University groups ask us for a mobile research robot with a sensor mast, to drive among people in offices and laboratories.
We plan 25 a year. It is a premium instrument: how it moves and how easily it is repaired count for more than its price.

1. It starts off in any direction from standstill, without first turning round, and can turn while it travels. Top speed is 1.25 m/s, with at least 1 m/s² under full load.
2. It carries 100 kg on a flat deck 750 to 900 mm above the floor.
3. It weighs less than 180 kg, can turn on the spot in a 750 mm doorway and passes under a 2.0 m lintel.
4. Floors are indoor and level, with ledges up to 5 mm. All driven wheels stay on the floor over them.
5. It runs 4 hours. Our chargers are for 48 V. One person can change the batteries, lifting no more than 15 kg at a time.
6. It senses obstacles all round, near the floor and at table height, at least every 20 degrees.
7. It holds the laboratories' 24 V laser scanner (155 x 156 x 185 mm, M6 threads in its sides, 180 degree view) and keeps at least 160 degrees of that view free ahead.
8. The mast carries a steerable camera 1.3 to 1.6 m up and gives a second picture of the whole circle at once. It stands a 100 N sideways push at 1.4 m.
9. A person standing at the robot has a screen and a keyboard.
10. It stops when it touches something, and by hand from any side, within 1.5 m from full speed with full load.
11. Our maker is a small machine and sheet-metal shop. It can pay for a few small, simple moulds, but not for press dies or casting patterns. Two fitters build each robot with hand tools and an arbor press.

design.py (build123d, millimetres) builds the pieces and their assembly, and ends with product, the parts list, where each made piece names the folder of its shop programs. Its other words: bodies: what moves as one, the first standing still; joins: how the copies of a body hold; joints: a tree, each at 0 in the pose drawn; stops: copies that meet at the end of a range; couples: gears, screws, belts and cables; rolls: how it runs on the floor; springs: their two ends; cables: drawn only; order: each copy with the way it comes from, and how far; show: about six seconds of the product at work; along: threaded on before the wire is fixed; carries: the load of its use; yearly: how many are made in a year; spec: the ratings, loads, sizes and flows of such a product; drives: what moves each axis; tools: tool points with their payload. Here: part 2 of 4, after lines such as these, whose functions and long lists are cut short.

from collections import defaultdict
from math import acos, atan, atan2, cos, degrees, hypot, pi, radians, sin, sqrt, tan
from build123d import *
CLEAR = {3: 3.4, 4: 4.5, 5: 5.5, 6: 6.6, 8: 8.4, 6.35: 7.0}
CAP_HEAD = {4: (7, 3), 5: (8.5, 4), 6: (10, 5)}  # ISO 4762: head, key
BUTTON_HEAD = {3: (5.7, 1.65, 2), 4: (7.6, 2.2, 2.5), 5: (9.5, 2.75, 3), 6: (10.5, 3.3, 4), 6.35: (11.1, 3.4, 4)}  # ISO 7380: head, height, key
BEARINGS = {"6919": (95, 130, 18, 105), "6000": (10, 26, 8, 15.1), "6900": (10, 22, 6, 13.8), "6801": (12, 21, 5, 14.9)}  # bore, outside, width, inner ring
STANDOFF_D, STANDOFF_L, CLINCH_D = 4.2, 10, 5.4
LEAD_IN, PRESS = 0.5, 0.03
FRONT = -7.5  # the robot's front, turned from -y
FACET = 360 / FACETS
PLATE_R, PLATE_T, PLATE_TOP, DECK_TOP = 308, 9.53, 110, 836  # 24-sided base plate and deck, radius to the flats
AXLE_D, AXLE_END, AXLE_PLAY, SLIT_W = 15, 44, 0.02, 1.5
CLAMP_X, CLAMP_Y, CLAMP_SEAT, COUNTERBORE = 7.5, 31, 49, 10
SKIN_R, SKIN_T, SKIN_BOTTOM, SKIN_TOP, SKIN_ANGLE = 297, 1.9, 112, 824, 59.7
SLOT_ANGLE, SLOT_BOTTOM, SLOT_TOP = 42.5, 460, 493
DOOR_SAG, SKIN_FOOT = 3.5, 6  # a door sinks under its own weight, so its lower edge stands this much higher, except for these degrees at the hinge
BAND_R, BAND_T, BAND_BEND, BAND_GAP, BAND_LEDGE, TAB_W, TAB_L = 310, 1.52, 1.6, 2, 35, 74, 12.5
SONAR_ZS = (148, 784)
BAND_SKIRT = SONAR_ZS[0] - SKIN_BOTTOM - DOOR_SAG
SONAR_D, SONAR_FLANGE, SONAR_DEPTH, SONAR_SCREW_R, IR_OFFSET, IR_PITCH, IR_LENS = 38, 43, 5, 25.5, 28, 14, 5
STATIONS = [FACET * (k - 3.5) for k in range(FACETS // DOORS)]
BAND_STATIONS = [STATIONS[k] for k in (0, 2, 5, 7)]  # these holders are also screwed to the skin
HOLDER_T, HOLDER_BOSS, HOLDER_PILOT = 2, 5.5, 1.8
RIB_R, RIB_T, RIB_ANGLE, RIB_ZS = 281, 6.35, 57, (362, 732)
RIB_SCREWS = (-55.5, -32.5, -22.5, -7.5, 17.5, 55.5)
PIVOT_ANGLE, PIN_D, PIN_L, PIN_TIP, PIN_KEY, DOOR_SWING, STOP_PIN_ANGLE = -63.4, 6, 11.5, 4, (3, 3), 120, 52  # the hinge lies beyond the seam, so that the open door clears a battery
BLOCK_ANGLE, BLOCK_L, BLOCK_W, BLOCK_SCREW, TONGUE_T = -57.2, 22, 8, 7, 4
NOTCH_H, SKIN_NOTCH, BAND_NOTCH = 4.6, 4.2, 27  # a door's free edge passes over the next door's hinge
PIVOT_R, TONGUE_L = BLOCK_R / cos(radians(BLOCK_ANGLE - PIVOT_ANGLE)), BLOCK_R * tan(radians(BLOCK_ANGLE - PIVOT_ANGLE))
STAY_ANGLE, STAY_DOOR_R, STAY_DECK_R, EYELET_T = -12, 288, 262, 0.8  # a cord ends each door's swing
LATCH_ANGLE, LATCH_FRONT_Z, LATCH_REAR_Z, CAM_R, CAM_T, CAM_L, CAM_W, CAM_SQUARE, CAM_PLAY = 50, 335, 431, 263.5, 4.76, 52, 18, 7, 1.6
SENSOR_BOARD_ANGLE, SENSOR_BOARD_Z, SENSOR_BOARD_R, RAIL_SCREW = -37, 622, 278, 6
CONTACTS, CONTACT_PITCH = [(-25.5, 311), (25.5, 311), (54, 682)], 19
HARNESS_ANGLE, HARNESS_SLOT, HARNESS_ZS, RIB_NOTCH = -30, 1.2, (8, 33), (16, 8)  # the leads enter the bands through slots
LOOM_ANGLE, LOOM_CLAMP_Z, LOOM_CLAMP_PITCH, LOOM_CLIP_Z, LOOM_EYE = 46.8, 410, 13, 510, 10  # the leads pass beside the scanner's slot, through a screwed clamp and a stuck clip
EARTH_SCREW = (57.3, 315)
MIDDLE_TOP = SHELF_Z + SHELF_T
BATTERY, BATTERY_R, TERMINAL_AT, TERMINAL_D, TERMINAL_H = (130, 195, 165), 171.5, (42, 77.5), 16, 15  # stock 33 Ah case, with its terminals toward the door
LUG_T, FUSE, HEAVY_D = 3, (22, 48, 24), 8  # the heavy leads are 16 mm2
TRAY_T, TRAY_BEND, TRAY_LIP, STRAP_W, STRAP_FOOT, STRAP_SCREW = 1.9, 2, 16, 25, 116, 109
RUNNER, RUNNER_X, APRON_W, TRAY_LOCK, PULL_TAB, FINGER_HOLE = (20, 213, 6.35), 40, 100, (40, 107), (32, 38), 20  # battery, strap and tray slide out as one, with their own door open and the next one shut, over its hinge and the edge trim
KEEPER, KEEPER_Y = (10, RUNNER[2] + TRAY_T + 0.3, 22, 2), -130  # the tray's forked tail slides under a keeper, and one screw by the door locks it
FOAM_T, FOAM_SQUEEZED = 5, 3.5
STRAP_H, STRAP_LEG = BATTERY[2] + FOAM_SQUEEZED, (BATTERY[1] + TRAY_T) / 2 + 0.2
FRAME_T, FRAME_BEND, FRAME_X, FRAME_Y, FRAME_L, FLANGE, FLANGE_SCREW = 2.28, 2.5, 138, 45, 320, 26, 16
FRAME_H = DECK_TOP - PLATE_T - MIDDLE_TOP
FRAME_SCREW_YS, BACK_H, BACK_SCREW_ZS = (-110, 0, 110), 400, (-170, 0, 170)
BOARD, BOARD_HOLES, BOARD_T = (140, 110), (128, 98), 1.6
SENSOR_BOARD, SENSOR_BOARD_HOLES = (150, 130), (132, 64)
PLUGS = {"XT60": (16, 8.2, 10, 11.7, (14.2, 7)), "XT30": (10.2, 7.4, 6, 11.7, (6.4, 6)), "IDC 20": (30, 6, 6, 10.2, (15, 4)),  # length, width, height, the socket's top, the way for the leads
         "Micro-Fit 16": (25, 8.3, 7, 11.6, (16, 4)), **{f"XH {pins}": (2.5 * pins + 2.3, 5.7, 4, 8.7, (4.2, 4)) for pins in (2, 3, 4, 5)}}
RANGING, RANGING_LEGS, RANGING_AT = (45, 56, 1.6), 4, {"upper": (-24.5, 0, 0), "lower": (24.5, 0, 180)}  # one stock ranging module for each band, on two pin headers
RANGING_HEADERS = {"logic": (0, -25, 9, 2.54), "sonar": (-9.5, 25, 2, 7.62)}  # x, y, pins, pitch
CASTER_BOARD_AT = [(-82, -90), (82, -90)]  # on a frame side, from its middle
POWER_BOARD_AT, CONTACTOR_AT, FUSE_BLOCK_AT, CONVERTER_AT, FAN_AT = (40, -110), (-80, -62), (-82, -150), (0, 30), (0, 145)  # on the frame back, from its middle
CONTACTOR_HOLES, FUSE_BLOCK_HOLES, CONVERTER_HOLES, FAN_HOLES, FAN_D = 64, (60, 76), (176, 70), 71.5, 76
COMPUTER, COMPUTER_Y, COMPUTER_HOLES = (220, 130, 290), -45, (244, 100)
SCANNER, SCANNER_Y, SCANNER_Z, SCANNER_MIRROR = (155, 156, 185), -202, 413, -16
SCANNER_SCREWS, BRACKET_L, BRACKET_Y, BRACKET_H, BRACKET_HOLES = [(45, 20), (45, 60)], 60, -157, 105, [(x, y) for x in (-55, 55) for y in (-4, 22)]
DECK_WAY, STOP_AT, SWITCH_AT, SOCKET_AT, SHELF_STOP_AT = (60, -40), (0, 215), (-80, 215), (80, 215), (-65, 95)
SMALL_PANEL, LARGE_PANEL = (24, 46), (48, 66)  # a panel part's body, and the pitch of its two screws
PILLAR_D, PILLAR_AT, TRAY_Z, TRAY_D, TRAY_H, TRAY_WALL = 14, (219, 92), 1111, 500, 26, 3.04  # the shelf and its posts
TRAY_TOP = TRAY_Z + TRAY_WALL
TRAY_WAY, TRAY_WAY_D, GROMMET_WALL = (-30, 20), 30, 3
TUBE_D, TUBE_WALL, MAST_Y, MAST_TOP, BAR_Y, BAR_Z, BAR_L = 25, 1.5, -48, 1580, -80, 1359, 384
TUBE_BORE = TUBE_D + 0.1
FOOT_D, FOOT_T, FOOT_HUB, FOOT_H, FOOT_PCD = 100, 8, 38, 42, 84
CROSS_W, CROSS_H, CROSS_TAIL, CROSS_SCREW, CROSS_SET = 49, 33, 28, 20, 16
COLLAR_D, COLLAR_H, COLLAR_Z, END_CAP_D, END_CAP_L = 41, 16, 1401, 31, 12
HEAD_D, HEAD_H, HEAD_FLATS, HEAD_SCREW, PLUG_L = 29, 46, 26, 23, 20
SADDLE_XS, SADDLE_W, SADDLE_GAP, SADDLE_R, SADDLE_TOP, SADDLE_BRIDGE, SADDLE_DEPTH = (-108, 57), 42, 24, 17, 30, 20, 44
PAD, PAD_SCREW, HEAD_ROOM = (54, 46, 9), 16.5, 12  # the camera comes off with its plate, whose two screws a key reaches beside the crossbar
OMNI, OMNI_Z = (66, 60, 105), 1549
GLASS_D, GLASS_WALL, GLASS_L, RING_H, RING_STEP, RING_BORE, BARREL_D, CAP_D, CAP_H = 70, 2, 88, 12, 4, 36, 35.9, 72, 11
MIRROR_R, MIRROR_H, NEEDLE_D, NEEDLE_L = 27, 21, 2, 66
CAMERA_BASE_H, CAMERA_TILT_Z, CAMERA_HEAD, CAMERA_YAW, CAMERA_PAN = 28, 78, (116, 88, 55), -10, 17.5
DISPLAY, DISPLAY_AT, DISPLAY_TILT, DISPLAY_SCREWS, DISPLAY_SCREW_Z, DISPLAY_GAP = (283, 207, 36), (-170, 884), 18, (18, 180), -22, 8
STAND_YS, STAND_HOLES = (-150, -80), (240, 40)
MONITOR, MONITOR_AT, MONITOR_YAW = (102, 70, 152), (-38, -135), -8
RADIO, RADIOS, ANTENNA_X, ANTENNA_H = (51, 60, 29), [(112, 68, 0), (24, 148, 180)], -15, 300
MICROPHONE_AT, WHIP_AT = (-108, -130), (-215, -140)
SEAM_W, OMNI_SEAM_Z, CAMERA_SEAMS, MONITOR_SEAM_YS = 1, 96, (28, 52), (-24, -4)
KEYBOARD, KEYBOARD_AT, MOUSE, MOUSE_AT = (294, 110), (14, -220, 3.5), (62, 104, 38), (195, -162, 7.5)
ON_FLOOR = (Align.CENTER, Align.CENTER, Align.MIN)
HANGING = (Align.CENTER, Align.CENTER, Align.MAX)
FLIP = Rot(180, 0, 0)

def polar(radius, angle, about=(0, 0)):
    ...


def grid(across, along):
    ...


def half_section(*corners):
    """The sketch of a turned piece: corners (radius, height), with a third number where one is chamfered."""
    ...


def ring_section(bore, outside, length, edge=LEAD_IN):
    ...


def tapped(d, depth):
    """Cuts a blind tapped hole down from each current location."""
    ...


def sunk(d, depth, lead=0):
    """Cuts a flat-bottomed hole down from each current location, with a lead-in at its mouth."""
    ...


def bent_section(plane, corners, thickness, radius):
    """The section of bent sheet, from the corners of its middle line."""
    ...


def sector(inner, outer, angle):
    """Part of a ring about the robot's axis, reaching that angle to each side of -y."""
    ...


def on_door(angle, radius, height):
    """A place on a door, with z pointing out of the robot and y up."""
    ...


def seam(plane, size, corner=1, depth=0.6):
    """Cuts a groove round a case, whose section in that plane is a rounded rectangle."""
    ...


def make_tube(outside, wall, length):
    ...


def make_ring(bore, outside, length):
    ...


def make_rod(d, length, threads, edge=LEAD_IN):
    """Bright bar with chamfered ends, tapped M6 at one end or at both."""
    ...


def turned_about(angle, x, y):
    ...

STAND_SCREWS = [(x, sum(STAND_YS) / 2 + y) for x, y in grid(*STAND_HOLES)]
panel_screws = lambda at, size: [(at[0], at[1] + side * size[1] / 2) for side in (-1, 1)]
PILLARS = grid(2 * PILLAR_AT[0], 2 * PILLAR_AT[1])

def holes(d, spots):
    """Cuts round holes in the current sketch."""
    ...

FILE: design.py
TERMINALS = [(side * TERMINAL_AT[0], TERMINAL_AT[1], BATTERY[2] + TERMINAL_H) for side in (-1, 1)]  # plus, minus


def make_battery():
    with BuildPart() as battery:
        Box(*BATTERY, align=ON_FLOOR)
        fillet(battery.edges().group_by(Axis.Z)[-1], 3)
        with Locations(*TERMINALS):
            Cylinder(TERMINAL_D / 2, TERMINAL_H, align=HANGING)
            sunk(6, 12)
    return battery.part


def make_terminal_fuse():
    """Two fuses on one bar; its origin is the terminal's top."""
    with BuildPart() as fuse:
        with Locations((0, FUSE[0] / 2)):
            Box(*FUSE, align=(Align.CENTER, Align.MAX, Align.MIN))
        Cylinder(3, 9, align=HANGING)
    return fuse.part


def make_terminal_boot():
    """Its origin is the terminal's top; it covers the lug and its screw, and the lead leaves toward -y."""
    grip, roof = 0.975 * TERMINAL_D / 2, LUG_T + 4
    with BuildPart() as boot:
        revolve(half_section((grip, 1 - TERMINAL_H), (grip + 2, 1 - TERMINAL_H), (grip + 2, roof + 2, 1.5), (0, roof + 2), (0, roof), (grip, roof)), Axis.Z)
        with Locations(on_door(0, TERMINAL_D, LUG_T / 2)):
            sunk(HEAVY_D + 0.4, TERMINAL_D)
    return boot.part


STRAP_STUDS = [(0, side * STRAP_SCREW) for side in (-1, 1)]
TRAY_UNDER = PLATE_TOP + RUNNER[2]


def make_battery_tray():
    """Two lips, an apron with a pull tab toward the door, and a forked tail."""
    side, tail, tab_y = (BATTERY[0] + TRAY_T) / 2 + 2.2, KEEPER_Y - 8, STRAP_FOOT + TRAY_BEND + TRAY_T / 2
    with BuildPart() as tray:
        extrude(bent_section(Plane.XZ, [(-side, TRAY_LIP), (-side, TRAY_T / 2), (side, TRAY_T / 2), (side, TRAY_LIP)], TRAY_T, TRAY_BEND), BATTERY[1] / 2, both=True)
        with BuildSketch():
            Rectangle(APRON_W, STRAP_FOOT, align=(Align.CENTER, Align.MIN))
            Rectangle(STRAP_W, -tail, align=(Align.CENTER, Align.MAX))
            with Locations((0, tail)):
                SlotCenterToCenter(2 * (KEEPER_Y - tail), KEEPER[0] + 0.5, rotation=90, mode=Mode.SUBTRACT)
            chamfer([corner for corner in vertices().group_by(Axis.Y)[0] if abs(corner.X) < KEEPER[0]], 3)
        extrude(amount=TRAY_T)
        extrude(bent_section(Plane.YZ, [(BATTERY[1] / 2, TRAY_T / 2), (tab_y, TRAY_T / 2), (tab_y, PULL_TAB[1])], TRAY_T, TRAY_BEND), PULL_TAB[0] / 2, both=True)
        with Locations(Pos(0, tab_y + TRAY_T, PULL_TAB[1] - PULL_TAB[0] / 2) * Rot(-90, 0, 0)):
            sunk(FINGER_HOLE, 2 * TRAY_T)
        with Locations(*STRAP_STUDS):
            Hole(2)
        with Locations(TRAY_LOCK):
            Hole(CLEAR[4] / 2 + 0.5)
    return tray.part


def make_tray_runner():
    """Its origin lies beside the battery's middle. The tray's screw goes through the hole."""
    with BuildPart() as runner:
        with Locations((0, STRAP_FOOT)):
            Box(*RUNNER, align=(Align.CENTER, Align.MAX, Align.MIN))
        with Locations((0, TRAY_LOCK[1])):
            Hole(3)
    return runner.part


def make_battery_strap():
    leg, top, foot = STRAP_LEG, STRAP_H + TRAY_T / 2, TRAY_T / 2
    with BuildPart() as strap:
        extrude(bent_section(Plane.YZ, [(-STRAP_FOOT, foot), (-leg, foot), (-leg, top), (leg, top), (leg, foot), (STRAP_FOOT, foot)], TRAY_T, TRAY_BEND), STRAP_W / 2, both=True)
        with Locations(*STRAP_STUDS):
            Hole(CLEAR[4] / 2)
    return strap.part


def make_battery_pad():
    with BuildPart() as pad:
        Box(STRAP_W, BATTERY[1] - 25, FOAM_T, align=HANGING)
    return pad.part


BOARD_SCREWS, SENSOR_BOARD_SCREWS = grid(*BOARD_HOLES) + [(0, side * BOARD_HOLES[1] / 2) for side in (-1, 1)], grid(*SENSOR_BOARD_HOLES)


def board_holes(at):
    return [(at[0] + x, at[1] + y) for x, y in BOARD_SCREWS]


SIDE_WAY, SIDE_WAY_X, SIDE_WAY_YS = 36, 70, (-190, 20, 130)
SIDE_WAYS = [(side * SIDE_WAY_X, y) for side in (-1, 1) for y in SIDE_WAY_YS]


def make_frame_side():
    """A channel that stands on its flange: z = 0 is its inner face, and y is up."""
    edge = (FRAME_H - FRAME_T) / 2
    with BuildPart() as side:
        extrude(bent_section(Plane.YZ, [(-edge, FLANGE), (-edge, FRAME_T / 2), (edge, FRAME_T / 2), (edge, FLANGE)], FRAME_T, FRAME_BEND), FRAME_L / 2, both=True)
        with BuildSketch():
            with Locations(*[spot for at in CASTER_BOARD_AT for spot in board_holes(at)]):
                Circle(STANDOFF_D / 2)
            with Locations(*[(0, y) for y in BACK_SCREW_ZS]):
                Circle(CLEAR[4] / 2)
            with Locations(*SIDE_WAYS):
                Circle(SIDE_WAY / 2)
        extrude(amount=FRAME_T, mode=Mode.SUBTRACT)
        with Locations(*[Pos(x, 0, FLANGE_SCREW) * Rot(90, 0, 0) for x in FRAME_SCREW_YS]):
            Hole(CLINCH_D / 2)
    return side.part


CONTACTOR_SCREWS = [(CONTACTOR_AT[0], CONTACTOR_AT[1] + side * CONTACTOR_HOLES / 2) for side in (-1, 1)]
FUSE_BLOCK_SCREWS = [(FUSE_BLOCK_AT[0] + x, FUSE_BLOCK_AT[1] + y) for x, y in grid(*FUSE_BLOCK_HOLES)]
CONVERTER_SCREWS = [(CONVERTER_AT[0] + x, CONVERTER_AT[1] + y) for x, y in grid(*CONVERTER_HOLES)]
FAN_SCREWS = [(FAN_AT[0] + x, FAN_AT[1] + y) for x, y in grid(FAN_HOLES, FAN_HOLES)]
BACK_WAYS = [(-90, 140), (90, 140)]


def make_frame_back():
    """A channel between the frame sides: z = 0 is its front face, and y is up."""
    edge = FRAME_X - FRAME_T / 2
    with BuildPart() as back:
        extrude(bent_section(Plane.XZ, [(-edge, FLANGE), (-edge, FRAME_T / 2), (edge, FRAME_T / 2), (edge, FLANGE)], FRAME_T, FRAME_BEND), BACK_H / 2, both=True)
        with BuildSketch():
            for d, spots in ((STANDOFF_D, board_holes(POWER_BOARD_AT)), (CLINCH_D, CONTACTOR_SCREWS + FUSE_BLOCK_SCREWS + CONVERTER_SCREWS + FAN_SCREWS), (FAN_D, [FAN_AT]), (SIDE_WAY, BACK_WAYS)):
                with Locations(*spots):
                    Circle(d / 2)
        extrude(amount=FRAME_T, mode=Mode.SUBTRACT)
        with Locations(*[Pos(0, y, FLANGE_SCREW) * Rot(0, 90, 0) for y in BACK_SCREW_ZS]):
            Hole(CLINCH_D / 2)
    return back.part


def make_scanner_bracket():
    side = (SCANNER[0] + FRAME_T) / 2 + 0.1
    with BuildPart() as bracket:
        extrude(bent_section(Plane.XZ, [(-side, BRACKET_H), (-side, FRAME_T / 2), (side, FRAME_T / 2), (side, BRACKET_H)], FRAME_T, FRAME_BEND), BRACKET_L / 2, both=True)
        with Locations(*BRACKET_HOLES):
            Hole(CLEAR[5] / 2)
        with BuildSketch(Plane.YZ):  # the upper slot lets the scan plane be levelled
            lower, upper = [(SCANNER_Y + y - BRACKET_Y, SCANNER_Z + z - MIDDLE_TOP) for y, z in SCANNER_SCREWS]
            with Locations(lower):
                Circle(CLEAR[6] / 2)
            with Locations(upper):
                SlotOverall(CLEAR[6] + 3, CLEAR[6])
        extrude(amount=SCANNER[0], both=True, mode=Mode.SUBTRACT)
    return bracket.part


WINDOW_Z, WINDOW_H, WINDOW_R = 14, 88, 68


def make_laser_scanner():
    with BuildPart() as scanner:
        Box(*SCANNER, align=ON_FLOOR)
        fillet(scanner.edges().filter_by(Axis.Z).group_by(Axis.Y)[0], 40)
        with Locations((0, SCANNER_MIRROR + 6, WINDOW_Z)):
            Box(SCANNER[0], SCANNER[1], WINDOW_H, align=(Align.CENTER, Align.MAX, Align.MIN), mode=Mode.SUBTRACT)
        with Locations(*[Pos(side * SCANNER[0] / 2, y, z) * Rot(0, 90 * side, 0) for side in (-1, 1) for y, z in SCANNER_SCREWS]):
            sunk(6, 12)
        with Locations((0, 50, SCANNER[2])):
            Box(120, 40, 25, align=ON_FLOOR)
    return scanner.part


def make_scanner_window():
    with BuildPart() as window:
        Cylinder(WINDOW_R, WINDOW_H, align=ON_FLOOR)
        split(bisect_by=Plane.XZ, keep=Keep.TOP)
    return window.part


def make_box_unit(size, foot, spots, d):
    """A bought unit in a box, with a mounting flange 2 thick."""
    with BuildPart() as unit:
        Box(*size, align=ON_FLOOR)
        Box(*foot, 2, align=ON_FLOOR)
        with Locations(*spots):
            Hole(CLEAR[d] / 2)
    return unit.part


def make_computer():
    return make_box_unit(COMPUTER, (COMPUTER_HOLES[0] + 16, COMPUTER[1]), grid(*COMPUTER_HOLES), 5)


CONVERTER, CONTACTOR, FUSE_BLOCK = (160, 98, 40), (54, 50, 64), (84, 62, 36)


def make_converter():
    return make_box_unit(CONVERTER, (CONVERTER_HOLES[0] + 12, CONVERTER[1]), grid(*CONVERTER_HOLES), 4)


def make_contactor():
    return make_box_unit(CONTACTOR, (20, CONTACTOR_HOLES + 12), [(0, side * CONTACTOR_HOLES / 2) for side in (-1, 1)], 4)


def make_fuse_block():
    return make_box_unit(FUSE_BLOCK, (FUSE_BLOCK[0], FUSE_BLOCK_HOLES[1] + 12), grid(*FUSE_BLOCK_HOLES), 4)


FAN_H = 25


def make_fan():
    with BuildPart() as fan:
        with BuildSketch():
            RectangleRounded(80, 80, 4)
            holes(FAN_D, [(0, 0)])
            holes(CLEAR[4], grid(FAN_HOLES, FAN_HOLES))
        extrude(amount=FAN_H)
        Cylinder(17, FAN_H, align=ON_FLOOR)
        with PolarLocations(27, 7):
            with Locations(Pos(0, 0, FAN_H / 2) * Rot(50, 0, 0)):
                Box(23, 22, 1.5)
    return fan.part


def make_panel_part(knob_d, knob_h, size=SMALL_PANEL):
    """A switch or socket on a round flange, with its terminals underneath."""
    body, flange = size[0] / 2, size[1] / 2 + 6
    with BuildPart() as part:
        revolve(half_section((0, -45), (body, -45), (body, 0), (flange, 0), (flange, 3), (knob_d / 2, 3), (knob_d / 2, 3 + knob_h, 1), (0, 3 + knob_h)), Axis.Z)
        with Locations(*panel_screws((0, 0), size)):
            Hole(CLEAR[4] / 2)
    return part.part


def make_stop_mushroom():
    with BuildPart() as mushroom:
        revolve(half_section((0, 0), (9, 0), (9, 8), (18, 10), (18, 20, 4), (0, 20)), Axis.Z)
    return mushroom.part


def make_board(size=BOARD, spots=BOARD_SCREWS):
    with BuildPart() as board:
        with BuildSketch():
            RectangleRounded(*size, 3)
            holes(3.2, spots)
        extrude(amount=BOARD_T)
    return board.part


def make_caster_board():
    return make_board()


def make_power_board():
    return make_board()


def make_sensor_board():
    return make_board(SENSOR_BOARD, SENSOR_BOARD_SCREWS)


def make_ranging_module():
    """A card with its transformer and receiver, on two pin headers."""
    with BuildPart() as module:
        for x, y, pins, pitch in RANGING_HEADERS.values():
            with Locations((x, y)):
                Box((pins - 1) * pitch + 2.5, 2.5, RANGING_LEGS, align=ON_FLOOR)
        with Locations((0, 0, RANGING_LEGS)):
            Box(*RANGING, align=ON_FLOOR)
        with Locations((0, 0, RANGING_LEGS + RANGING[2])):
            with Locations((10, 16)):
                Box(12, 12, 13, align=ON_FLOOR)
            with Locations((-8, 2), (-8, -12)):
                Box(22, 7, 4, align=ON_FLOOR)
    return module.part


def make_plug(kind):
    """The grip of a keyed plug, as far as it stands out of its socket."""
    length, width, height, _, leads = PLUGS[kind]
    with BuildPart() as plug:
        with BuildSketch():
            Rectangle(length, width)
            chamfer(vertices().group_by(Axis.X)[-1], 1.2)
            SlotOverall(*leads, mode=Mode.SUBTRACT)
        extrude(amount=height)
    return plug.part


# ======== Doors. Skins, ribs and bands have their origin on the robot's axis
SKIN_INSIDE = SKIN_R - SKIN_T
BLOCK_ZS = (SKIN_BOTTOM + RIB_T / 2, SKIN_TOP - RIB_T / 2)
RAIL_ZS = [SENSOR_BOARD_Z + side * SENSOR_BOARD_HOLES[1] / 2 for side in (-1, 1)]
RIB_HOLES = [(-angle, RIB_ZS[0]) for angle in RIB_SCREWS] + [(angle, RIB_ZS[1]) for angle in RIB_SCREWS]
RAIL_HOLES = [(SENSOR_BOARD_ANGLE + side * RAIL_SCREW, z) for z in RAIL_ZS for side in (-1, 1)]
BLOCK_HOLES = [(BLOCK_ANGLE + side * degrees(BLOCK_SCREW / SKIN_R), z) for z in BLOCK_ZS for side in (-1, 1)]
LOOM_HOLES = [(side * LOOM_ANGLE, LOOM_CLAMP_Z + end * LOOM_CLAMP_PITCH / 2) for side in (-1, 1) for end in (-1, 1)]
SKIN_EDGE = SKIN_BOTTOM + DOOR_SAG
SKIN_NOTCHES = [(SKIN_FOOT, SKIN_ANGLE, SKIN_BOTTOM, SKIN_EDGE)] + [(SKIN_ANGLE, SKIN_NOTCH, low, low + NOTCH_H) for low in (SKIN_EDGE, SKIN_TOP - NOTCH_H)]
CONTACT_HOLES = [(angle, z + side * CONTACT_PITCH / 2) for angle, z in CONTACTS for side in (-1, 1)]
HOLDER_HOLES = [(angle, z + side * SONAR_SCREW_R) for z, side in zip(SONAR_ZS, (1, -1)) for angle in BAND_STATIONS]
SONAR_SCREWS = [polar(SONAR_SCREW_R, angle) for angle in (30, 150, 270)]


def skin_holes(door):
    """Diameter, angle and height of each hole in the front, right or left skin."""
    spots = [(CLEAR[3], *at) for at in RIB_HOLES + RAIL_HOLES + BLOCK_HOLES + CONTACT_HOLES + LOOM_HOLES + [EARTH_SCREW]] + [(2.8, *at) for at in HOLDER_HOLES]
    return spots + [(12.2, LATCH_ANGLE, LATCH_FRONT_Z if door == "front" else LATCH_REAR_Z)]


def skin_windows(door):
    """Middle angle, half angle, bottom and top of each slot."""
    slots = [(HARNESS_ANGLE, HARNESS_SLOT, *sorted(z + side * rise for rise in HARNESS_ZS)) for z, side in zip(SONAR_ZS, (1, -1))]
    return slots + [(0, SLOT_ANGLE, SLOT_BOTTOM, SLOT_TOP)] * (door == "front")


def make_skin(door):
    with BuildPart() as skin:
        with BuildSketch(Plane.XY.offset(SKIN_BOTTOM)):
            add(sector(SKIN_INSIDE, SKIN_R, SKIN_ANGLE))
        extrude(amount=SKIN_TOP - SKIN_BOTTOM)
        for size in {d for d, _, _ in skin_holes(door)}:
            with Locations(*[on_door(angle, SKIN_R + 1, z) for d, angle, z in skin_holes(door) if d == size]):
                sunk(size, SKIN_T + 2)
        for middle, half, bottom, top in skin_windows(door) + SKIN_NOTCHES:
            with BuildSketch(Plane.XY.offset(bottom)):
                add(sector(SKIN_INSIDE - 1, SKIN_R + 1, half), rotation=middle)
            extrude(amount=top - bottom, mode=Mode.SUBTRACT)
    return skin.part


def make_front_door_skin():
    return make_skin("front")


def make_right_door_skin():
    return make_skin("right")


def make_left_door_skin():
    return make_skin("left")


def rib_outline():
    """With two notches for the leads"""
    with BuildSketch() as outline:
        add(sector(RIB_R, SKIN_INSIDE, RIB_ANGLE))
        with Locations(*[Rot(0, 0, side * HARNESS_ANGLE) * Pos(0, -SKIN_INSIDE) for side in (-1, 1)]):
            RectangleRounded(RIB_NOTCH[0], 2 * RIB_NOTCH[1], 2, mode=Mode.SUBTRACT)
    return outline.sketch


def make_door_rib():
    with BuildPart() as rib:
        extrude(rib_outline(), RIB_T / 2, both=True)
        with Locations(*[on_door(angle, SKIN_INSIDE + 1, 0) for angle in RIB_SCREWS]):
            tapped(3, 9)
        with Locations(polar(STAY_DOOR_R, STAY_ANGLE - 90)):
            Hole(2)
    return rib.part


def rail_outline():
    """Fits the skin on one side, and holds the flat sensor board on two feet."""
    with BuildSketch() as outline:
        Circle(SKIN_INSIDE)
        with Locations((0, -SENSOR_BOARD_R)):
            Rectangle(SENSOR_BOARD_HOLES[0] + 7, 20, align=(Align.CENTER, Align.MAX), mode=Mode.INTERSECT)
            RectangleRounded(SENSOR_BOARD_HOLES[0] - 7, 8, 2, mode=Mode.SUBTRACT)
    return outline.sketch


def make_board_rail():
    with BuildPart() as rail:
        extrude(rail_outline(), RIB_T / 2, both=True)
        with Locations(*[on_door(side * RAIL_SCREW, SKIN_INSIDE + 1, 0) for side in (-1, 1)]):
            sunk(3, 14)
        with Locations(*[Pos(side * SENSOR_BOARD_HOLES[0] / 2, -SENSOR_BOARD_R, 0) * Rot(-90, 0, 0) for side in (-1, 1)]):
            sunk(3, 14)
    return rail.part


def block_outline():
    """The origin lies between the two screws, and the pivot toward -x."""
    with BuildSketch() as outline:
        with Locations((BLOCK_L / 2, 0)):
            Rectangle(BLOCK_L / 2 + TONGUE_L, BLOCK_W, align=(Align.MAX, Align.CENTER))
        with Locations((-TONGUE_L, 0)):
            Circle(BLOCK_W / 2)
    return outline.sketch


def make_pivot_block():
    """The face that lies on the pivot screw's shoulder is z = 0; the upper block is the lower one turned over."""
    with BuildPart() as block:
        extrude(block_outline(), RIB_T)
        with Locations((-BLOCK_L / 2, 0, TONGUE_T)):
            Box(2 * TONGUE_L, 2 * BLOCK_W, RIB_T, align=(Align.MAX, Align.CENTER, Align.MIN), mode=Mode.SUBTRACT)
        with Locations((-TONGUE_L, 0)):
            Hole(PIN_TIP / 2)
        with Locations(*[Pos(side * BLOCK_SCREW, 0, RIB_T / 2) * Rot(90, 0, 0) for side in (-1, 1)]):
            Hole(1.5)
    return block.part


def pivot_section():
    body, tip = PIN_D / 2, PIN_TIP / 2 - 0.03
    return half_section((0, 0), (body, 0, 0.6), (body, PIN_L, 0.3), (tip, PIN_L), (tip, PIN_L + TONGUE_T, 0.8), (0, PIN_L + TONGUE_T))


def make_pivot_screw():
    """M6 in the base plate or the deck: it sets a door's height and end play, and frees the door when it is screwed out."""
    with BuildPart() as screw:
        revolve(pivot_section(), Axis.Z)
        key, depth = PIN_KEY
        socket(key, depth, depth)
        with Locations(FLIP):
            sunk(key, depth + 1)
    return screw.part


HARNESS_CLIP_AT, CLIP_EYE = (-54, 525), 4.6


def make_harness_clip():
    with BuildPart() as clip:
        Box(12, 12, 1.5, align=HANGING)
        Box(7, 8, CLIP_EYE + 3.5, align=HANGING)
        with Locations(Pos(0, 0, -CLIP_EYE) * Rot(90, 0, 0)):
            Hole(2.1)
    return clip.part


LOOM_OFFSET, CLAMP_FOOT = LOOM_EYE / 2 + 2, 6.5


def make_loom_clip():
    with BuildPart() as clip:
        Box(LOOM_EYE + 6, LOOM_EYE + 6, 1.5, align=HANGING)
        Box(LOOM_EYE + 4, 8, LOOM_EYE + 4, align=HANGING)
        with Locations(Pos(0, 0, -LOOM_OFFSET) * Rot(90, 0, 0)):
            Hole(LOOM_EYE / 2)
    return clip.part


def make_loom_clamp():
    """The leads run over its two threaded inserts."""
    with BuildPart() as clamp:
        Box(8, LOOM_CLAMP_PITCH + 7, CLAMP_FOOT, align=HANGING)
        with Locations((0, 0, -1)):
            Box(LOOM_EYE + 4, 6, CLAMP_FOOT + LOOM_EYE + 1, align=HANGING)
        with Locations(Pos(0, 0, -CLAMP_FOOT - LOOM_EYE / 2) * Rot(90, 0, 0)):
            Hole(LOOM_EYE / 2)
        with GridLocations(0, LOOM_CLAMP_PITCH, 1, 2):
            Hole(1.5)
    return clamp.part


def station(angle):
    """The place of a sonar on the inner face of a band, with y toward its infrared sensor."""
    return on_door(angle, BAND_R - BAND_T, 0) * Rot(0, 0, 180)


def make_sonar_band():
    """Eight facets, each with a ledge folded in to the skin. The upper band is the lower one turned over."""
    middle, wall_top = BAND_R - BAND_T / 2, BAND_LEDGE - BAND_T - BAND_BEND
    corners = [Vector(polar(middle / cos(radians(FACET / 2)), angle - 90)) for angle in [a - FACET / 2 for a in STATIONS] + [STATIONS[-1] + FACET / 2]]
    for end, inner in ((0, 1), (-1, -2)):
        corners[end] += (corners[inner] - corners[end]).normalized() * BAND_GAP
    with BuildPart() as tab:
        with BuildSketch(Plane.YZ):
            with Locations((BAND_T + BAND_BEND - BAND_R, wall_top)):
                Circle(BAND_T + BAND_BEND)
                Circle(BAND_BEND, mode=Mode.SUBTRACT)
                Rectangle(10, 10, align=(Align.MAX, Align.MIN), mode=Mode.INTERSECT)
                with Locations((0, BAND_BEND)):
                    Rectangle(TAB_L - BAND_T - BAND_BEND, BAND_T, align=(Align.MIN, Align.MIN))
        extrude(amount=TAB_W / 2, both=True)
    with BuildPart() as band:
        extrude(bent_section(Plane.XY.offset(-BAND_SKIRT), corners, BAND_T, BAND_BEND), BAND_SKIRT + wall_top, dir=(0, 0, 1))
        with Locations(*[Rot(0, 0, angle) for angle in STATIONS]):
            add(tab.part)
        for d, spots in ((SONAR_D + 0.6, [(0, 0)]), (IR_LENS + 0.3, [(-IR_PITCH / 2, IR_OFFSET), (IR_PITCH / 2, IR_OFFSET)]), (2.6, SONAR_SCREWS)):
            with Locations(*[station(angle) * Pos(*at, BAND_T) for angle in STATIONS for at in spots]):
                sunk(d, BAND_T)
        with Locations(*[Pos(*tuple(corners[end])[:2], -BAND_SKIRT) * Rot(0, 0, STATIONS[end]) for end in (0, -1)]):
            Box(2 * BAND_NOTCH, 2 * BAND_T, NOTCH_H, align=ON_FLOOR, mode=Mode.SUBTRACT)
    return band.part


HOLDER_DEPTH = BAND_R - BAND_T - SKIN_R


def make_sensor_holder():
    """Clamps a sonar and its infrared sensor behind the band"""
    with BuildPart() as holder:
        with BuildSketch(Plane.XY.offset(-SONAR_DEPTH)):
            Circle(SONAR_FLANGE / 2 + 2)
            with Locations(*SONAR_SCREWS):
                Circle(HOLDER_BOSS / 2 + 1.5)
            with Locations((0, IR_OFFSET - 4)):
                RectangleRounded(24, 16, 2)
            Circle(SONAR_FLANGE / 2 - 5, mode=Mode.SUBTRACT)
        extrude(amount=-HOLDER_T)
        with BuildSketch(Plane.XY.offset(-SONAR_DEPTH)):
            with Locations(*SONAR_SCREWS):
                Circle(HOLDER_BOSS / 2)
        extrude(amount=SONAR_DEPTH, taper=1)
        with Locations(Pos(*SONAR_SCREWS[2], -SONAR_DEPTH - HOLDER_T) * FLIP):
            foot = HOLDER_DEPTH - SONAR_DEPTH - HOLDER_T
            Cone(HOLDER_BOSS / 2, HOLDER_BOSS / 2 - foot * tan(radians(1)), foot, align=ON_FLOOR)
        with BuildPart(mode=Mode.PRIVATE) as pilot:  # drafted both ways from the parting
            revolve(half_section((0, -HOLDER_DEPTH), (HOLDER_PILOT / 2 + 0.05, -HOLDER_DEPTH), (HOLDER_PILOT / 2 - 0.05, -SONAR_DEPTH), (HOLDER_PILOT / 2 + 0.05, 0), (0, 0)), Axis.Z)
        with Locations(*SONAR_SCREWS):
            add(pilot.part, mode=Mode.SUBTRACT)
    return holder.part


def make_sonar():
    with BuildPart() as sonar:
        revolve(half_section((0, -SONAR_DEPTH), (SONAR_FLANGE / 2, -SONAR_DEPTH), (SONAR_FLANGE / 2, 0), (SONAR_D / 2, 0), (SONAR_D / 2, BAND_T + 2, 1.5), (0, BAND_T + 2)), Axis.Z)
    return sonar.part


def make_infrared_sensor():
    with BuildPart() as sensor:
        Box(IR_PITCH + 9, 8, SONAR_DEPTH, align=HANGING)
        with GridLocations(IR_PITCH, 0, 2, 1):
            Cylinder(IR_LENS / 2, BAND_T + 1, align=ON_FLOOR)
    return sensor.part


def make_contact_sensor():
    with BuildPart() as sensor:
        Box(9, CONTACT_PITCH + 9, 8, align=HANGING)
        with GridLocations(0, CONTACT_PITCH, 1, 2):
            Hole(1.5)
    return sensor.part


LATCH_NECK = SKIN_R - CAM_R - CAM_T


def make_latch_body():
    with BuildPart() as body:
        revolve(half_section((5.05, 0.2 - LATCH_NECK), (6, 0.2 - LATCH_NECK), (6, 0), (9, 0), (9, 2, 0.8), (5.05, 2)), Axis.Z)
    return body.part


def make_latch_spindle():
    with BuildPart() as spindle:
        with Locations((0, 0, 2.1)):
            Cylinder(5, LATCH_NECK + 2.1, align=HANGING)
            with BuildSketch(Plane.XY.offset(2.1)):
                SlotOverall(32, 5, rotation=90)
            extrude(amount=6)
        with Locations((0, 0, -LATCH_NECK)):
            Box(CAM_SQUARE, CAM_SQUARE, CAM_T - 0.3, align=HANGING)
        with Locations(Pos(0, 0, -LATCH_NECK - CAM_T) * FLIP):
            sunk(5, 12)
    return spindle.part


def make_latch_cam():
    with BuildPart() as cam:
        with BuildSketch():
            with Locations((0, (CAM_L - CAM_W / 2) / 2)):
                SlotOverall(CAM_L + CAM_W / 2, CAM_W, rotation=90)
            Rectangle(CAM_SQUARE + 0.2, CAM_SQUARE + 0.2, mode=Mode.SUBTRACT)
        extrude(amount=CAM_T)
    return cam.part


def make_grommet(hole, wall, bore):
    with BuildPart() as grommet:
        revolve(half_section((bore / 2, -wall - 2), (hole / 2 - 0.5, -wall - 2), (hole / 2 + 0.8, -wall), (hole / 2, -wall), (hole / 2, 0), (hole / 2 + 2, 0), (hole / 2 + 2, 2, 0.8), (bore / 2, 2)), Axis.Z)
    return grommet.part


# ======== Superstructure
FOOT_SCREWS = [polar(FOOT_PCD / 2, 45 + 90 * k) for k in range(4)]
MONITOR_SCREWS, RADIO_SCREWS = [(-30, 0), (30, 0)], [(0, -20), (0, 20)]


def shifted(at, angle, spots):
    return [(at[0] + x, at[1] + y) for x, y in (turned_about(angle, *spot) for spot in spots)]

SHELF_HOLES = {CLEAR[6]: PILLARS, CLEAR[5]: shifted((0, MAST_Y), 0, FOOT_SCREWS), TRAY_WAY_D: [TRAY_WAY],
               SMALL_PANEL[0] + 0.5: [SHELF_STOP_AT], CLINCH_D: panel_screws(SHELF_STOP_AT, SMALL_PANEL),
               CLEAR[4]: shifted(MONITOR_AT, MONITOR_YAW, MONITOR_SCREWS) + [MICROPHONE_AT] + [spot for x, y, turn in RADIOS for spot in shifted((x, y), turn, RADIO_SCREWS)]}


def make_shelf_post():
    return make_rod(PILLAR_D, TRAY_Z - DECK_TOP, 2)


def make_shelf():
    rim = (TRAY_D - TRAY_WALL) / 2
    with BuildPart() as shelf:
        revolve(bent_section(Plane.XZ, [(0, TRAY_WALL / 2), (rim, TRAY_WALL / 2), (rim, TRAY_H)], TRAY_WALL, TRAY_WALL), Axis.Z)
        for d, spots in SHELF_HOLES.items():
            with Locations(*spots):
                Hole(d / 2)
    return shelf.part


FOOT_SET_ZS = (FOOT_T + 9, FOOT_H - 8)


def foot_section():
    bore, flange, hub = TUBE_BORE / 2, FOOT_D / 2, FOOT_HUB / 2
    return half_section((bore, 0, LEAD_IN), (flange, 0, LEAD_IN), (flange, FOOT_T, LEAD_IN), (hub, FOOT_T), (hub, FOOT_H, 1), (bore, FOOT_H, LEAD_IN))


def make_mast_foot():
    with BuildPart() as foot:
        revolve(foot_section(), Axis.Z)
        with Locations(*FOOT_SCREWS):
            Hole(2.5)
        with Locations(*[Pos(0, FOOT_HUB / 2, z) * Rot(-90, 0, 0) for z in FOOT_SET_ZS]):
            sunk(5, FOOT_HUB / 2)
    return foot.part


def make_mast():
    return make_tube(TUBE_D, TUBE_WALL, MAST_TOP - TRAY_TOP)


def make_crossbar():
    return make_tube(TUBE_D, TUBE_WALL, BAR_L)


CROSS_BAR = BAR_Y - MAST_Y


def cross_outline():
    """Seen along the crossbar. The origin lies on the mast's axis, level with the crossbar."""
    with BuildSketch(Plane.YZ) as outline:
        with Locations((CROSS_TAIL, 0)):
            Rectangle(CROSS_TAIL - CROSS_BAR + CROSS_H / 2, CROSS_H, align=(Align.MAX, Align.CENTER))
        fillet(outline.vertices().group_by(Axis.X)[0], 8)
    return outline.sketch


def make_cross_clamp():
    with BuildPart() as clamp:
        extrude(cross_outline(), CROSS_W / 2, both=True)
        Hole(TUBE_BORE / 2)
        with Locations(Pos(0, CROSS_BAR, 0) * Rot(0, 90, 0)):
            Hole(TUBE_BORE / 2)
        Box(SLIT_W, CROSS_TAIL, CROSS_H, align=(Align.CENTER, Align.MIN, Align.CENTER), mode=Mode.SUBTRACT)
        with Locations(Pos(CROSS_W / 2, CROSS_SCREW, 0) * Rot(0, 90, 0)):
            sunk(COUNTERBORE, CROSS_W / 2 - 10)
            sunk(CLEAR[5], CROSS_W / 2)
            sunk(5, CROSS_W)
        with Locations(*[Pos(side * CROSS_SET, CROSS_BAR, -CROSS_H / 2) * FLIP for side in (-1, 1)]):
            sunk(4, CROSS_H / 2)
    return clamp.part


def collar_section():
    return ring_section(TUBE_BORE, COLLAR_D, COLLAR_H, 1)


def make_mast_collar():
    with BuildPart() as collar:
        revolve(collar_section(), Axis.Z)
        with Locations(on_door(0, COLLAR_D / 2, COLLAR_H / 2)):
            sunk(4, COLLAR_D / 2)
    return collar.part


def plug_section(d, height, edge):
    """A head on a spigot that is bonded into the tube."""
    plug = TUBE_D / 2 - TUBE_WALL - 0.08
    return half_section((0, -PLUG_L), (plug, -PLUG_L, 1), (plug, 0), (d / 2, 0, LEAD_IN), (d / 2, height, edge), (0, height))


def make_end_cap():
    with BuildPart() as cap:
        revolve(plug_section(END_CAP_D, END_CAP_L, 2), Axis.Z)
    return cap.part


def make_mast_head():
    with BuildPart() as head:
        revolve(plug_section(HEAD_D, HEAD_H, 1), Axis.Z)
        Box(HEAD_D, HEAD_FLATS, 4 * HEAD_H, mode=Mode.INTERSECT)
        with Locations(on_door(0, 0, HEAD_SCREW)):
            Hole(CLEAR[6.35] / 2)
    return head.part


def saddle_outline():
    """Seen along the crossbar, whose axis is the origin."""
    top = (SADDLE_DEPTH / 2, SADDLE_TOP)
    touch = degrees(atan2(top[1], top[0]) - acos(SADDLE_R / hypot(*top)))
    with BuildSketch(Plane.YZ) as outline:
        with BuildLine():
            ring = CenterArc((0, 0), SADDLE_R, -180 - touch, 180 + 2 * touch)
            Polyline(ring @ 1, top, (-top[0], top[1]), ring @ 0)
        make_face()
    return outline.sketch


SADDLE_RING = (SADDLE_W + SADDLE_GAP) / 4


def make_saddle():
    with BuildPart() as saddle:
        extrude(saddle_outline(), SADDLE_W / 2, both=True)
        with Locations(Rot(0, 90, 0)):
            Hole(TUBE_BORE / 2)
        with Locations((0, 0, SADDLE_BRIDGE)):
            Box(SADDLE_GAP, 2 * SADDLE_DEPTH, 2 * SADDLE_TOP, align=HANGING, mode=Mode.SUBTRACT)
        Hole(HEAD_ROOM / 2)
        with GridLocations(0, 2 * PAD_SCREW, 1, 2):
            Hole(CLEAR[4] / 2)
        with Locations(Pos(-SADDLE_RING, 0, -SADDLE_R) * FLIP):
            sunk(4, SADDLE_R)
    return saddle.part


def pad_outline():
    with BuildSketch() as outline:
        RectangleRounded(*PAD[:2], 5)
    return outline.sketch


def make_saddle_plate():
    with BuildPart() as plate:
        extrude(pad_outline(), PAD[2])
        Hole(CLEAR[6.35] / 2)
        with GridLocations(0, 2 * PAD_SCREW, 1, 2):
            Hole(2)
    return plate.part


GLASS_SEAT = GLASS_D / 2 - GLASS_WALL - 0.1


def mirror_ring_section():
    return half_section((RING_BORE / 2, 0), (CAP_D / 2, 0, LEAD_IN), (CAP_D / 2, RING_H), (GLASS_SEAT, RING_H), (GLASS_SEAT, RING_H + RING_STEP, LEAD_IN), (RING_BORE / 2, RING_H + RING_STEP, 1))


def make_mirror_ring():
    with BuildPart() as ring:
        revolve(mirror_ring_section(), Axis.Z)
        with Locations(on_door(180, CAP_D / 2, RING_H / 2)):  # a set screw holds it on the lens barrel
            sunk(5, CAP_D / 2)
    return ring.part


def make_mirror_tube():
    return make_tube(GLASS_D, GLASS_WALL, GLASS_L)


def make_mirror_cap():
    with BuildPart() as cap:
        revolve(half_section((CLEAR[4] / 2, -RING_STEP), (GLASS_SEAT, -RING_STEP, LEAD_IN), (GLASS_SEAT, 0), (CAP_D / 2, 0), (CAP_D / 2, CAP_H, 1), (CLEAR[4] / 2, CAP_H)), Axis.Z)
    return cap.part


def mirror_section():
    """A spherical cap that hangs from z = 0, with a small land for the needle."""
    with BuildSketch(Plane.XZ) as section:
        with Locations((0, MIRROR_R - MIRROR_H)):
            Circle(MIRROR_R)
        Rectangle(MIRROR_R, MIRROR_H - 0.1, align=(Align.MIN, Align.MAX), mode=Mode.INTERSECT)
    return section.sketch


NEEDLE_HOLE = 5


def make_mirror():
    with BuildPart() as mirror_body:
        revolve(mirror_section(), Axis.Z)
        tapped(4, 7)
        with Locations(Pos(0, 0, -MIRROR_H) * FLIP):
            sunk(NEEDLE_D + 0.1, NEEDLE_HOLE)
    return mirror_body.part


def make_needle():
    with BuildPart() as needle:
        Cylinder(NEEDLE_D / 2, NEEDLE_L, align=ON_FLOOR)
    return needle.part


OMNI_PAD, OMNI_SCREW_Z = -MAST_Y - HEAD_FLATS / 2, MAST_TOP + HEAD_SCREW - OMNI_Z
OMNI_PLUGS, PLUG_TAIL = [(14, 5), (-20, 5)], 66


def make_mirror_camera():
    with BuildPart() as camera:
        with BuildSketch():
            RectangleRounded(*OMNI[:2], 5)
        extrude(amount=OMNI[2])
        seam(Plane.XY.offset(OMNI_SEAM_Z), OMNI[:2], 4.4)
        with Locations((0, 0, OMNI_SCREW_Z)):  # tripod pad
            Box(30, OMNI_PAD, 44, align=(Align.CENTER, Align.MAX, Align.CENTER))
        with Locations(on_door(0, OMNI_PAD, OMNI_SCREW_Z)):
            sunk(6.35, 10)
            with Locations((0, 16)):
                Box(30, SEAM_W, 1, align=HANGING, mode=Mode.SUBTRACT)
        with Locations(on_door(0, OMNI[1] / 2, 35) * Pos(19, 0)):  # a screw of its case
            Cylinder(2.2, 1, align=ON_FLOOR)
            with Locations((0, 0, 1)):
                Box(4.4, 0.6, 0.6, align=HANGING, mode=Mode.SUBTRACT)
        with Locations((0, 0, OMNI[2])):
            Cylinder(BARREL_D / 2, RING_H, align=ON_FLOOR)
    return camera.part


def make_video_plug():
    with BuildPart() as plug:
        revolve(half_section((0, -PLUG_TAIL), (3.5, -PLUG_TAIL), (5.5, -30), (4.5, -30), (4.5, -20), (7, -20), (7, -6), (5, -6), (5, 0), (0, 0)), Axis.Z)
    return plug.part


def make_camera_base():
    """The pan axis is z; the lens looks along -y at the middle of its range."""
    with BuildPart() as base:
        with BuildSketch():
            Circle(62)
            with Locations((0, 50)):
                RectangleRounded(124, 100, 10)
        extrude(amount=CAMERA_BASE_H)
        chamfer(base.edges().group_by(Axis.Z)[-1].filter_by(lambda edge: edge.center().Y < -20), 6)
        with BuildSketch(Plane.XY.offset(8)):  # the remote control's window
            add(sector(61.2, 63, 40))
        extrude(amount=13, mode=Mode.SUBTRACT)
        with BuildSketch(Plane.YZ):
            Polygon((70, 10), (96, 10), (96, 45), (92, 49), (78, 49), (70, CAMERA_BASE_H), align=None)
        extrude(amount=56, both=True)
        with Locations((0, 0, CAMERA_BASE_H)):
            sunk(30.1, 10)
        with Locations(FLIP):
            sunk(6.35, 9)
    return base.part


def make_camera_yoke():
    with BuildPart() as yoke:
        with Locations((0, 0, CAMERA_BASE_H + 0.2)):
            Cylinder(52, 5, align=ON_FLOOR)
            Cylinder(15, 10.1, align=HANGING)
            with GridLocations(90, 0, 2, 1):
                Box(10, 24, CAMERA_TILT_Z - CAMERA_BASE_H + 10, align=ON_FLOOR)
        with Locations(on_door(0, 12, CAMERA_BASE_H + 18)):  # ribbed cheeks
            with GridLocations(90, 5, 2, 3):
                Box(10, SEAM_W, 0.6, align=HANGING, mode=Mode.SUBTRACT)
        with Locations(Pos(0, 0, CAMERA_TILT_Z) * Rot(0, 90, 0)):
            Cylinder(5, 108)
    return yoke.part


def make_camera_head():
    """The tilt axis is x."""
    wide, deep, high = [size / 2 for size in CAMERA_HEAD]
    with BuildPart() as head:
        with BuildSketch(Plane.XZ):
            Polygon((-wide, -18), (-30, -high), (30, -high), (wide, -18), (wide, 18), (40, high), (-40, high), (-wide, 18), align=None)
            fillet(vertices().filter_by(lambda corner: abs(corner.X) < wide - 1), 30)
        extrude(amount=deep, both=True)
        with BuildSketch(Plane.XY.offset(-high)):
            Polygon((-wide, -30), (-28, -deep), (28, -deep), (wide, -30), (wide, 30), (40, deep), (-40, deep), (-wide, 30), align=None)
            fillet(vertices().filter_by(lambda corner: abs(corner.X) < wide - 1), 16)
        extrude(amount=2 * high, mode=Mode.INTERSECT)
        for x, size in zip(CAMERA_SEAMS, ((2 * deep, 2 * high), (66, 40))):  # beside the lens, and round the side caps
            for side in (-1, 1):
                seam(Plane.YZ.offset(side * x), size, depth=1.2)
        with Locations(*[(side * 45, 0, 16) for side in (-1, 1)]):
            Box(10.4, 56, 50, align=HANGING, mode=Mode.SUBTRACT)
        with Locations(Rot(0, 90, 0)):
            Cylinder(5.05, 108.2, mode=Mode.SUBTRACT)
        with Locations(on_door(0, deep, 0)):
            for d, depth in ((46, 0.7), (40, 1.5), (32, 6)):
                sunk(d, depth)
            with Locations((-36, -14)):  # tally lamp
                sunk(3, 6)
    return head.part


def make_camera_lens():
    with BuildPart() as lens:
        revolve(half_section((0, 0), (16, 0), (16, 6.5), (13, 6.5), (12, 3), (0, 4.5)), Axis.Z)
    return lens.part


SCREEN, MONITOR_SCREEN = (214, 152), (86, 86)


def make_display():
    """The origin is the middle of the lower front edge; z points at the user."""
    with BuildPart() as display:
        with BuildSketch():
            RectangleRounded(*DISPLAY[:2], 3, align=(Align.CENTER, Align.MIN))
        extrude(amount=-DISPLAY[2])
        with Locations((0, DISPLAY[1] / 2)):
            Box(SCREEN[0] + 26, SCREEN[1] + 26, 4, align=HANGING, mode=Mode.SUBTRACT)
            Box(SCREEN[0] + 2.4, SCREEN[1] + 2.4, 8, align=HANGING, mode=Mode.SUBTRACT)
            with Locations((-SCREEN[0] / 2 - 13, 0)):  # a slot in the bezel
                Box(5, 30, 7, align=HANGING, mode=Mode.SUBTRACT)
        with Locations(*[Pos(side * DISPLAY[0] / 2, y, DISPLAY_SCREW_Z) * Rot(0, 90 * side, 0) for side in (-1, 1) for y in DISPLAY_SCREWS]):
            sunk(4, 12)
    return display.part


def make_screen(size):
    with BuildPart() as screen:
        Box(*size, 2, align=ON_FLOOR)
    return screen.part


DISPLAY_PLACE = Pos(0, *DISPLAY_AT) * Rot(90 - DISPLAY_TILT, 0, 0)
STAND_X = DISPLAY[0] / 2 + DISPLAY_GAP


def make_display_stand():
    """A channel on the deck whose two cheeks lean back with the display."""
    on_cheek = lambda y, z: tuple((Pos(0, 0, -DECK_TOP) * DISPLAY_PLACE * Pos(0, y, z)).position)[1:]
    side, top = STAND_X + FRAME_T / 2, DISPLAY_SCREWS[1] + 9
    with BuildPart() as stand:
        extrude(bent_section(Plane.XZ, [(-side, 300), (-side, FRAME_T / 2), (side, FRAME_T / 2), (side, 300)], FRAME_T, FRAME_BEND), 200, both=True)
        with BuildSketch(Plane.YZ):
            Polygon((STAND_YS[0], 0), (STAND_YS[1], 0), (STAND_YS[1], 30), on_cheek(top, DISPLAY_SCREW_Z - 16), on_cheek(top, DISPLAY_SCREW_Z + 10), on_cheek(0, DISPLAY_SCREW_Z + 10), (STAND_YS[0], 20), align=None)
            holes(CLEAR[4], [on_cheek(y, DISPLAY_SCREW_Z) for y in DISPLAY_SCREWS])
        extrude(amount=2 * side, both=True, mode=Mode.INTERSECT)
        with Locations(*STAND_SCREWS):
            Hole(CLEAR[5] / 2)
    return stand.part


def make_display_spacer():
    return make_ring(CLEAR[4], 12, DISPLAY_GAP)


MONITOR_SCREEN_Z = 94


def make_monitor():
    with BuildPart() as monitor:
        Box(*MONITOR, align=ON_FLOOR)
        fillet(monitor.edges().filter_by(Axis.Y).group_by(Axis.Z)[-1], 3)
        for y in MONITOR_SEAM_YS:
            seam(Plane.XZ.offset(-y).shift_origin((0, y, MONITOR[2] / 2)), MONITOR[::2], 2.4)
        with Locations(on_door(0, MONITOR[1] / 2, 0)):
            with Locations((0, 45)):
                Box(MONITOR[0], SEAM_W, 0.6, align=HANGING, mode=Mode.SUBTRACT)
            with Locations((0, MONITOR_SCREEN_Z)):
                Box(MONITOR_SCREEN[0] + 2.4, MONITOR_SCREEN[1] + 2.4, 4, align=HANGING, mode=Mode.SUBTRACT)
            for x, z, d, high in ((0, 24, 28, 7), (39, 24, 13, 6), *[(x - 39, z + 24, 5.5, 2) for x, z in grid(9, 8)]):  # dial, knob and buttons
                with Locations((x, z)):
                    Cylinder(d / 2, high, align=ON_FLOOR)
            with Locations((0, 34, 7)):
                sunk(4, 1.5)
        with Locations(*[Pos(*at, 0) * FLIP for at in MONITOR_SCREWS]):
            sunk(4, 9)
    return monitor.part


def make_radio_box():
    with BuildPart() as radio:
        Box(*RADIO, align=ON_FLOOR)
        fillet(radio.edges().filter_by(Axis.Z), 2)
        with Locations((0, 0, RADIO[2])):
            with Locations((ANTENNA_X, 0)):
                Cylinder(5.5, 18, align=ON_FLOOR)
                Cylinder(3.5, 26, align=ON_FLOOR)
            with Locations((0, 12), (13, 12)):
                Cylinder(3.5, 11, align=ON_FLOOR)
                Cylinder(2.5, 15, align=ON_FLOOR)
        with Locations(on_door(0, RADIO[1] / 2, 14) * Pos(15, 0)):
            Box(12, 8, 2, align=HANGING, mode=Mode.SUBTRACT)
        with Locations(*[Pos(*at, 0) * FLIP for at in RADIO_SCREWS]):
            sunk(4, 9)
    return radio.part


def make_radio_plug():
    with BuildPart() as plug:
        revolve(half_section((0, 4), (2.5, 4), (2.5, 0), (3.5, 0), (3.5, 8), (4.5, 8), (4.5, 18), (3, 18), (3, 24), (2.5, 24), (2.5, 32, 1), (0, 32)), Axis.Z)
    return plug.part


def make_antenna_sleeve():
    with BuildPart() as sleeve:
        revolve(half_section((3.5, 0), (5.5, 0), (5.5, 29, 1), (3.5, 29)), Axis.Z)
    return sleeve.part


def make_rod_antenna():
    top = ANTENNA_H - 47
    with BuildPart() as antenna:
        revolve(half_section((0, -12), (3.5, -12), (3.5, 12), (2.5, 14), (2.5, 130), (2, 130), (2, top - 9), (3.5, top - 9, 1), (3.5, top, 1.5), (0, top)), Axis.Z)
    return antenna.part


def make_whip_antenna():
    with BuildPart() as whip:
        revolve(half_section((0, 0), (37, 0), (37, 5, 2), (18, 7), (17, 26, 4), (8, 28), (5.5, 118, 2), (0, 118)), Axis.Z)
        with Locations(FLIP):
            sunk(6, 13)
    return whip.part


def make_microphone():
    with BuildPart() as microphone:
        with BuildLine(Plane.XZ):
            neck = FilletPolyline((0, 0), (0, 105), (-14, 124), radius=20)
        with BuildSketch():
            Circle(2.5)
        sweep(path=neck)
        Cylinder(7, 14, align=ON_FLOOR)
        with Locations(Pos(-14, 0, 124) * Rot(90, 0, 0)):
            Cylinder(8.5, 12)
            with Locations((0, 0, 6)):
                sunk(5, 2)
        with Locations(FLIP):
            sunk(4, 9)
    return microphone.part


def make_keyboard():
    wide, deep, key, slope = *KEYBOARD, 19, 6
    rows = [[1, 1.5, 6, 1.5, 1], [2.25] + [1] * 10 + [1.75, 1], [1.75] + [1] * 11 + [2.25], [1.5] + [1] * 12 + [1.5], [1] * 15]
    with BuildPart() as keyboard:
        with BuildSketch(Plane.YZ):
            Polygon((-deep / 2, 2), (deep / 2, 2), (deep / 2, 18 + deep * tan(radians(slope))), (-deep / 2, 18), align=None)
        extrude(amount=wide / 2, both=True)
        with Locations(*grid(wide - 70, deep - 40)):
            Cylinder(7, 2, align=ON_FLOOR)
        with BuildSketch(Plane(Pos(0, -deep / 2, 18) * Rot(slope, 0, 0))):
            for row, widths in enumerate(rows):
                for k, width in enumerate(widths):
                    with Locations((key * (sum(widths[:k]) + (width - sum(widths)) / 2), 17 + key * row)):
                        Rectangle(key * width - 3, key - 3)
        extrude(amount=6)
    return keyboard.part


def make_mouse():
    with BuildPart() as mouse:
        with BuildSketch():
            RectangleRounded(*MOUSE[:2], 29)
        extrude(amount=MOUSE[2])
        fillet(mouse.edges().group_by(Axis.Z)[-1], 26)
        fillet(mouse.edges().group_by(Axis.Z)[0], 4)
    return mouse.part


# ======== Standard parts
def socket(key, top, depth):
    with BuildSketch(Plane.XY.offset(top)) as hexagon:
        RegularPolygon(key / 2, 6, major_radius=False)
    extrude(hexagon.sketch, -depth, mode=Mode.SUBTRACT)


def make_cap_screw(d, length):
    head, key = CAP_HEAD[d]
    with BuildPart() as screw:
        revolve(half_section((0, -length), (d / 2, -length, 0.12 * d), (d / 2, 0), (head / 2, 0), (head / 2, d, 0.4), (0, d)), Axis.Z)
        socket(key, d, 0.55 * d)
    return screw.part


def make_button_screw(d, length):
    head, high, key = BUTTON_HEAD[d]
    with BuildPart() as screw:
        revolve(half_section((0, -length), (d / 2, -length, 0.12 * d), (d / 2, 0), (head / 2, 0), (head / 2, 0.15 * high), (0.45 * head, 0.4 * high), (0.62 * key, high), (0, high)), Axis.Z)
        socket(key, high, 0.6 * high)
    return screw.part


def make_set_screw(d, length):
    with BuildPart() as screw:
        revolve(half_section((0, -length), (d / 2, -length, 0.12 * d), (d / 2, 0), (0, 0)), Axis.Z)
        socket(d / 2, 0, 0.4 * length)
    return screw.part


def make_tapping_screw():
    with BuildPart() as screw:
        revolve(half_section((0, -6.5), (0.2, -6.5), (1.1, -4.74), (1.1, 0), (2.1, 0), (2.1, 1.8, 0.7), (0, 1.8)), Axis.Z)
    return screw.part


def make_thumb_screw(d, length, head, neck):
    with BuildPart() as screw:
        revolve(half_section((0, -length), (d / 2, -length, 0.12 * d), (d / 2, 0), (d, 0), (d, neck), (head / 2, neck, LEAD_IN), (head / 2, neck + d + 1, LEAD_IN), (0, neck + d + 1)), Axis.Z)
    return screw.part


def make_nut(d, flats, high):
    with BuildPart() as nut:
        with BuildSketch():
            RegularPolygon(flats / 2, 6, major_radius=False, rotation=30)
            holes(d, [(0, 0)])
        extrude(amount=high)
    return nut.part


def make_clinch_nut():
    with BuildPart() as nut:
        revolve(half_section((2, -0.9), (CLINCH_D / 2, -0.9), (CLINCH_D / 2, 0), (3.95, 0), (3.95, 2), (2, 2)), Axis.Z)
    return nut.part


def make_pin(d, length):
    with BuildPart() as pin:
        revolve(half_section((0, 0), (d / 2, 0, 0.2), (d / 2, length, 0.2), (0, length)), Axis.Z)
    return pin.part


def make_inner_ring(size):
    bore, _, width, shoulder = BEARINGS[size]
    with BuildPart() as ring:
        revolve(half_section((bore / 2, 0, 0.3), (shoulder / 2, 0), (shoulder / 2, width), (bore / 2, width, 0.3)), Axis.Z)
    return ring.part


def make_outer_ring(size):
    """With the balls and seals."""
    _, outside, width, shoulder = BEARINGS[size]
    with BuildPart() as ring:
        revolve(half_section((shoulder / 2 + 0.05, 0), (outside / 2, 0, 0.3), (outside / 2, width, 0.3), (shoulder / 2 + 0.05, width)), Axis.Z)
    return ring.part


# ======== Where each copy goes, what it moves with, and when it is fitted
PLACES, BODIES = defaultdict(list), {"frame": []}
JOINS, JOINTS, STOPS, COUPLES, SPRINGS, DRIVES, WHEELS, ORDER = [], [], [], [], [], [], [], []
ROBOT = Rot(0, 0, FRONT)
UP, DOWN = (0, 0, 1), (0, 0, -1)


def point(frame, *at):
    return [round(v, 4) for v in (frame * Pos(*at)).position]


def way(frame, direction=UP):
    return [round(v, 6) for v in (frame * Pos(*direction)).position - frame.position]


def put(piece, place, body="frame"):
    """Places one copy, and gives its name."""
    PLACES[piece].append(place)
    name = f"{piece}-{len(PLACES[piece])}"
    BODIES.setdefault(body, []).append(name)
    return name


def fit(steps, piece, places, travel, body="frame", side=UP, join=None):
    """Places copies that come in along their own axis, from that side. join: the copy that holds them, and how."""
    names, batches = [], defaultdict(list)
    for place in places if isinstance(places, list) else [places]:
        names.append(put(piece, place, body))
        batches[tuple(way(place, side))].append(names[-1])
    steps += [{"put": batch, "from": list(direction), "travel": travel} for direction, batch in batches.items()]
    JOINS.extend([name, *join] for name in names if join)
    return names if isinstance(places, list) else names[0]


def fit_group(steps, name, own, direction, travel, **more):
    steps += [{"group": name, "steps": own}, {"put": ["@" + name], "from": list(direction), "travel": travel, **more}]


def fit_unit(steps, parts, direction=UP, travel=50):
    """The parts of one bought unit, as (piece, place, body), go in together."""
    names = [put(*part) for part in parts]
    steps.append({"put": names, "from": list(direction), "travel": travel})
    return names


def fit_bearing(steps, size, place, inner, outer, side, travel):
    """inner, outer: each ring's body, and the copy that it is pressed to."""
    rings = fit_unit(steps, [(f"Bearing {size} {ring} ring", place, body) for ring, (body, _) in (("inner", inner), ("outer", outer))], way(place, side), travel)
    JOINS.extend([ring, seat, "press"] for ring, (_, seat) in zip(rings, (inner, outer)) if seat)
    return rings


def joint(name, on, moves, frame, direction=UP, kind="hinge", **more):
    JOINTS.append({"name": name, "type": kind, "on": on, "moves": moves, "at": point(frame, 0, 0, 0), "axis": way(frame, direction), **more})


def in_mesh(angle, teeth, mate_teeth, toward):
    """How far a gear is turned to mesh with one that stands at angle, and sees it in the direction toward."""
    return toward + 180 + 180 / mate_teeth + teeth / mate_teeth * (toward - angle)


def spots(frame, places, z=0, turn=Location()):
    return [frame * Pos(*at, z) * turn for at in places]
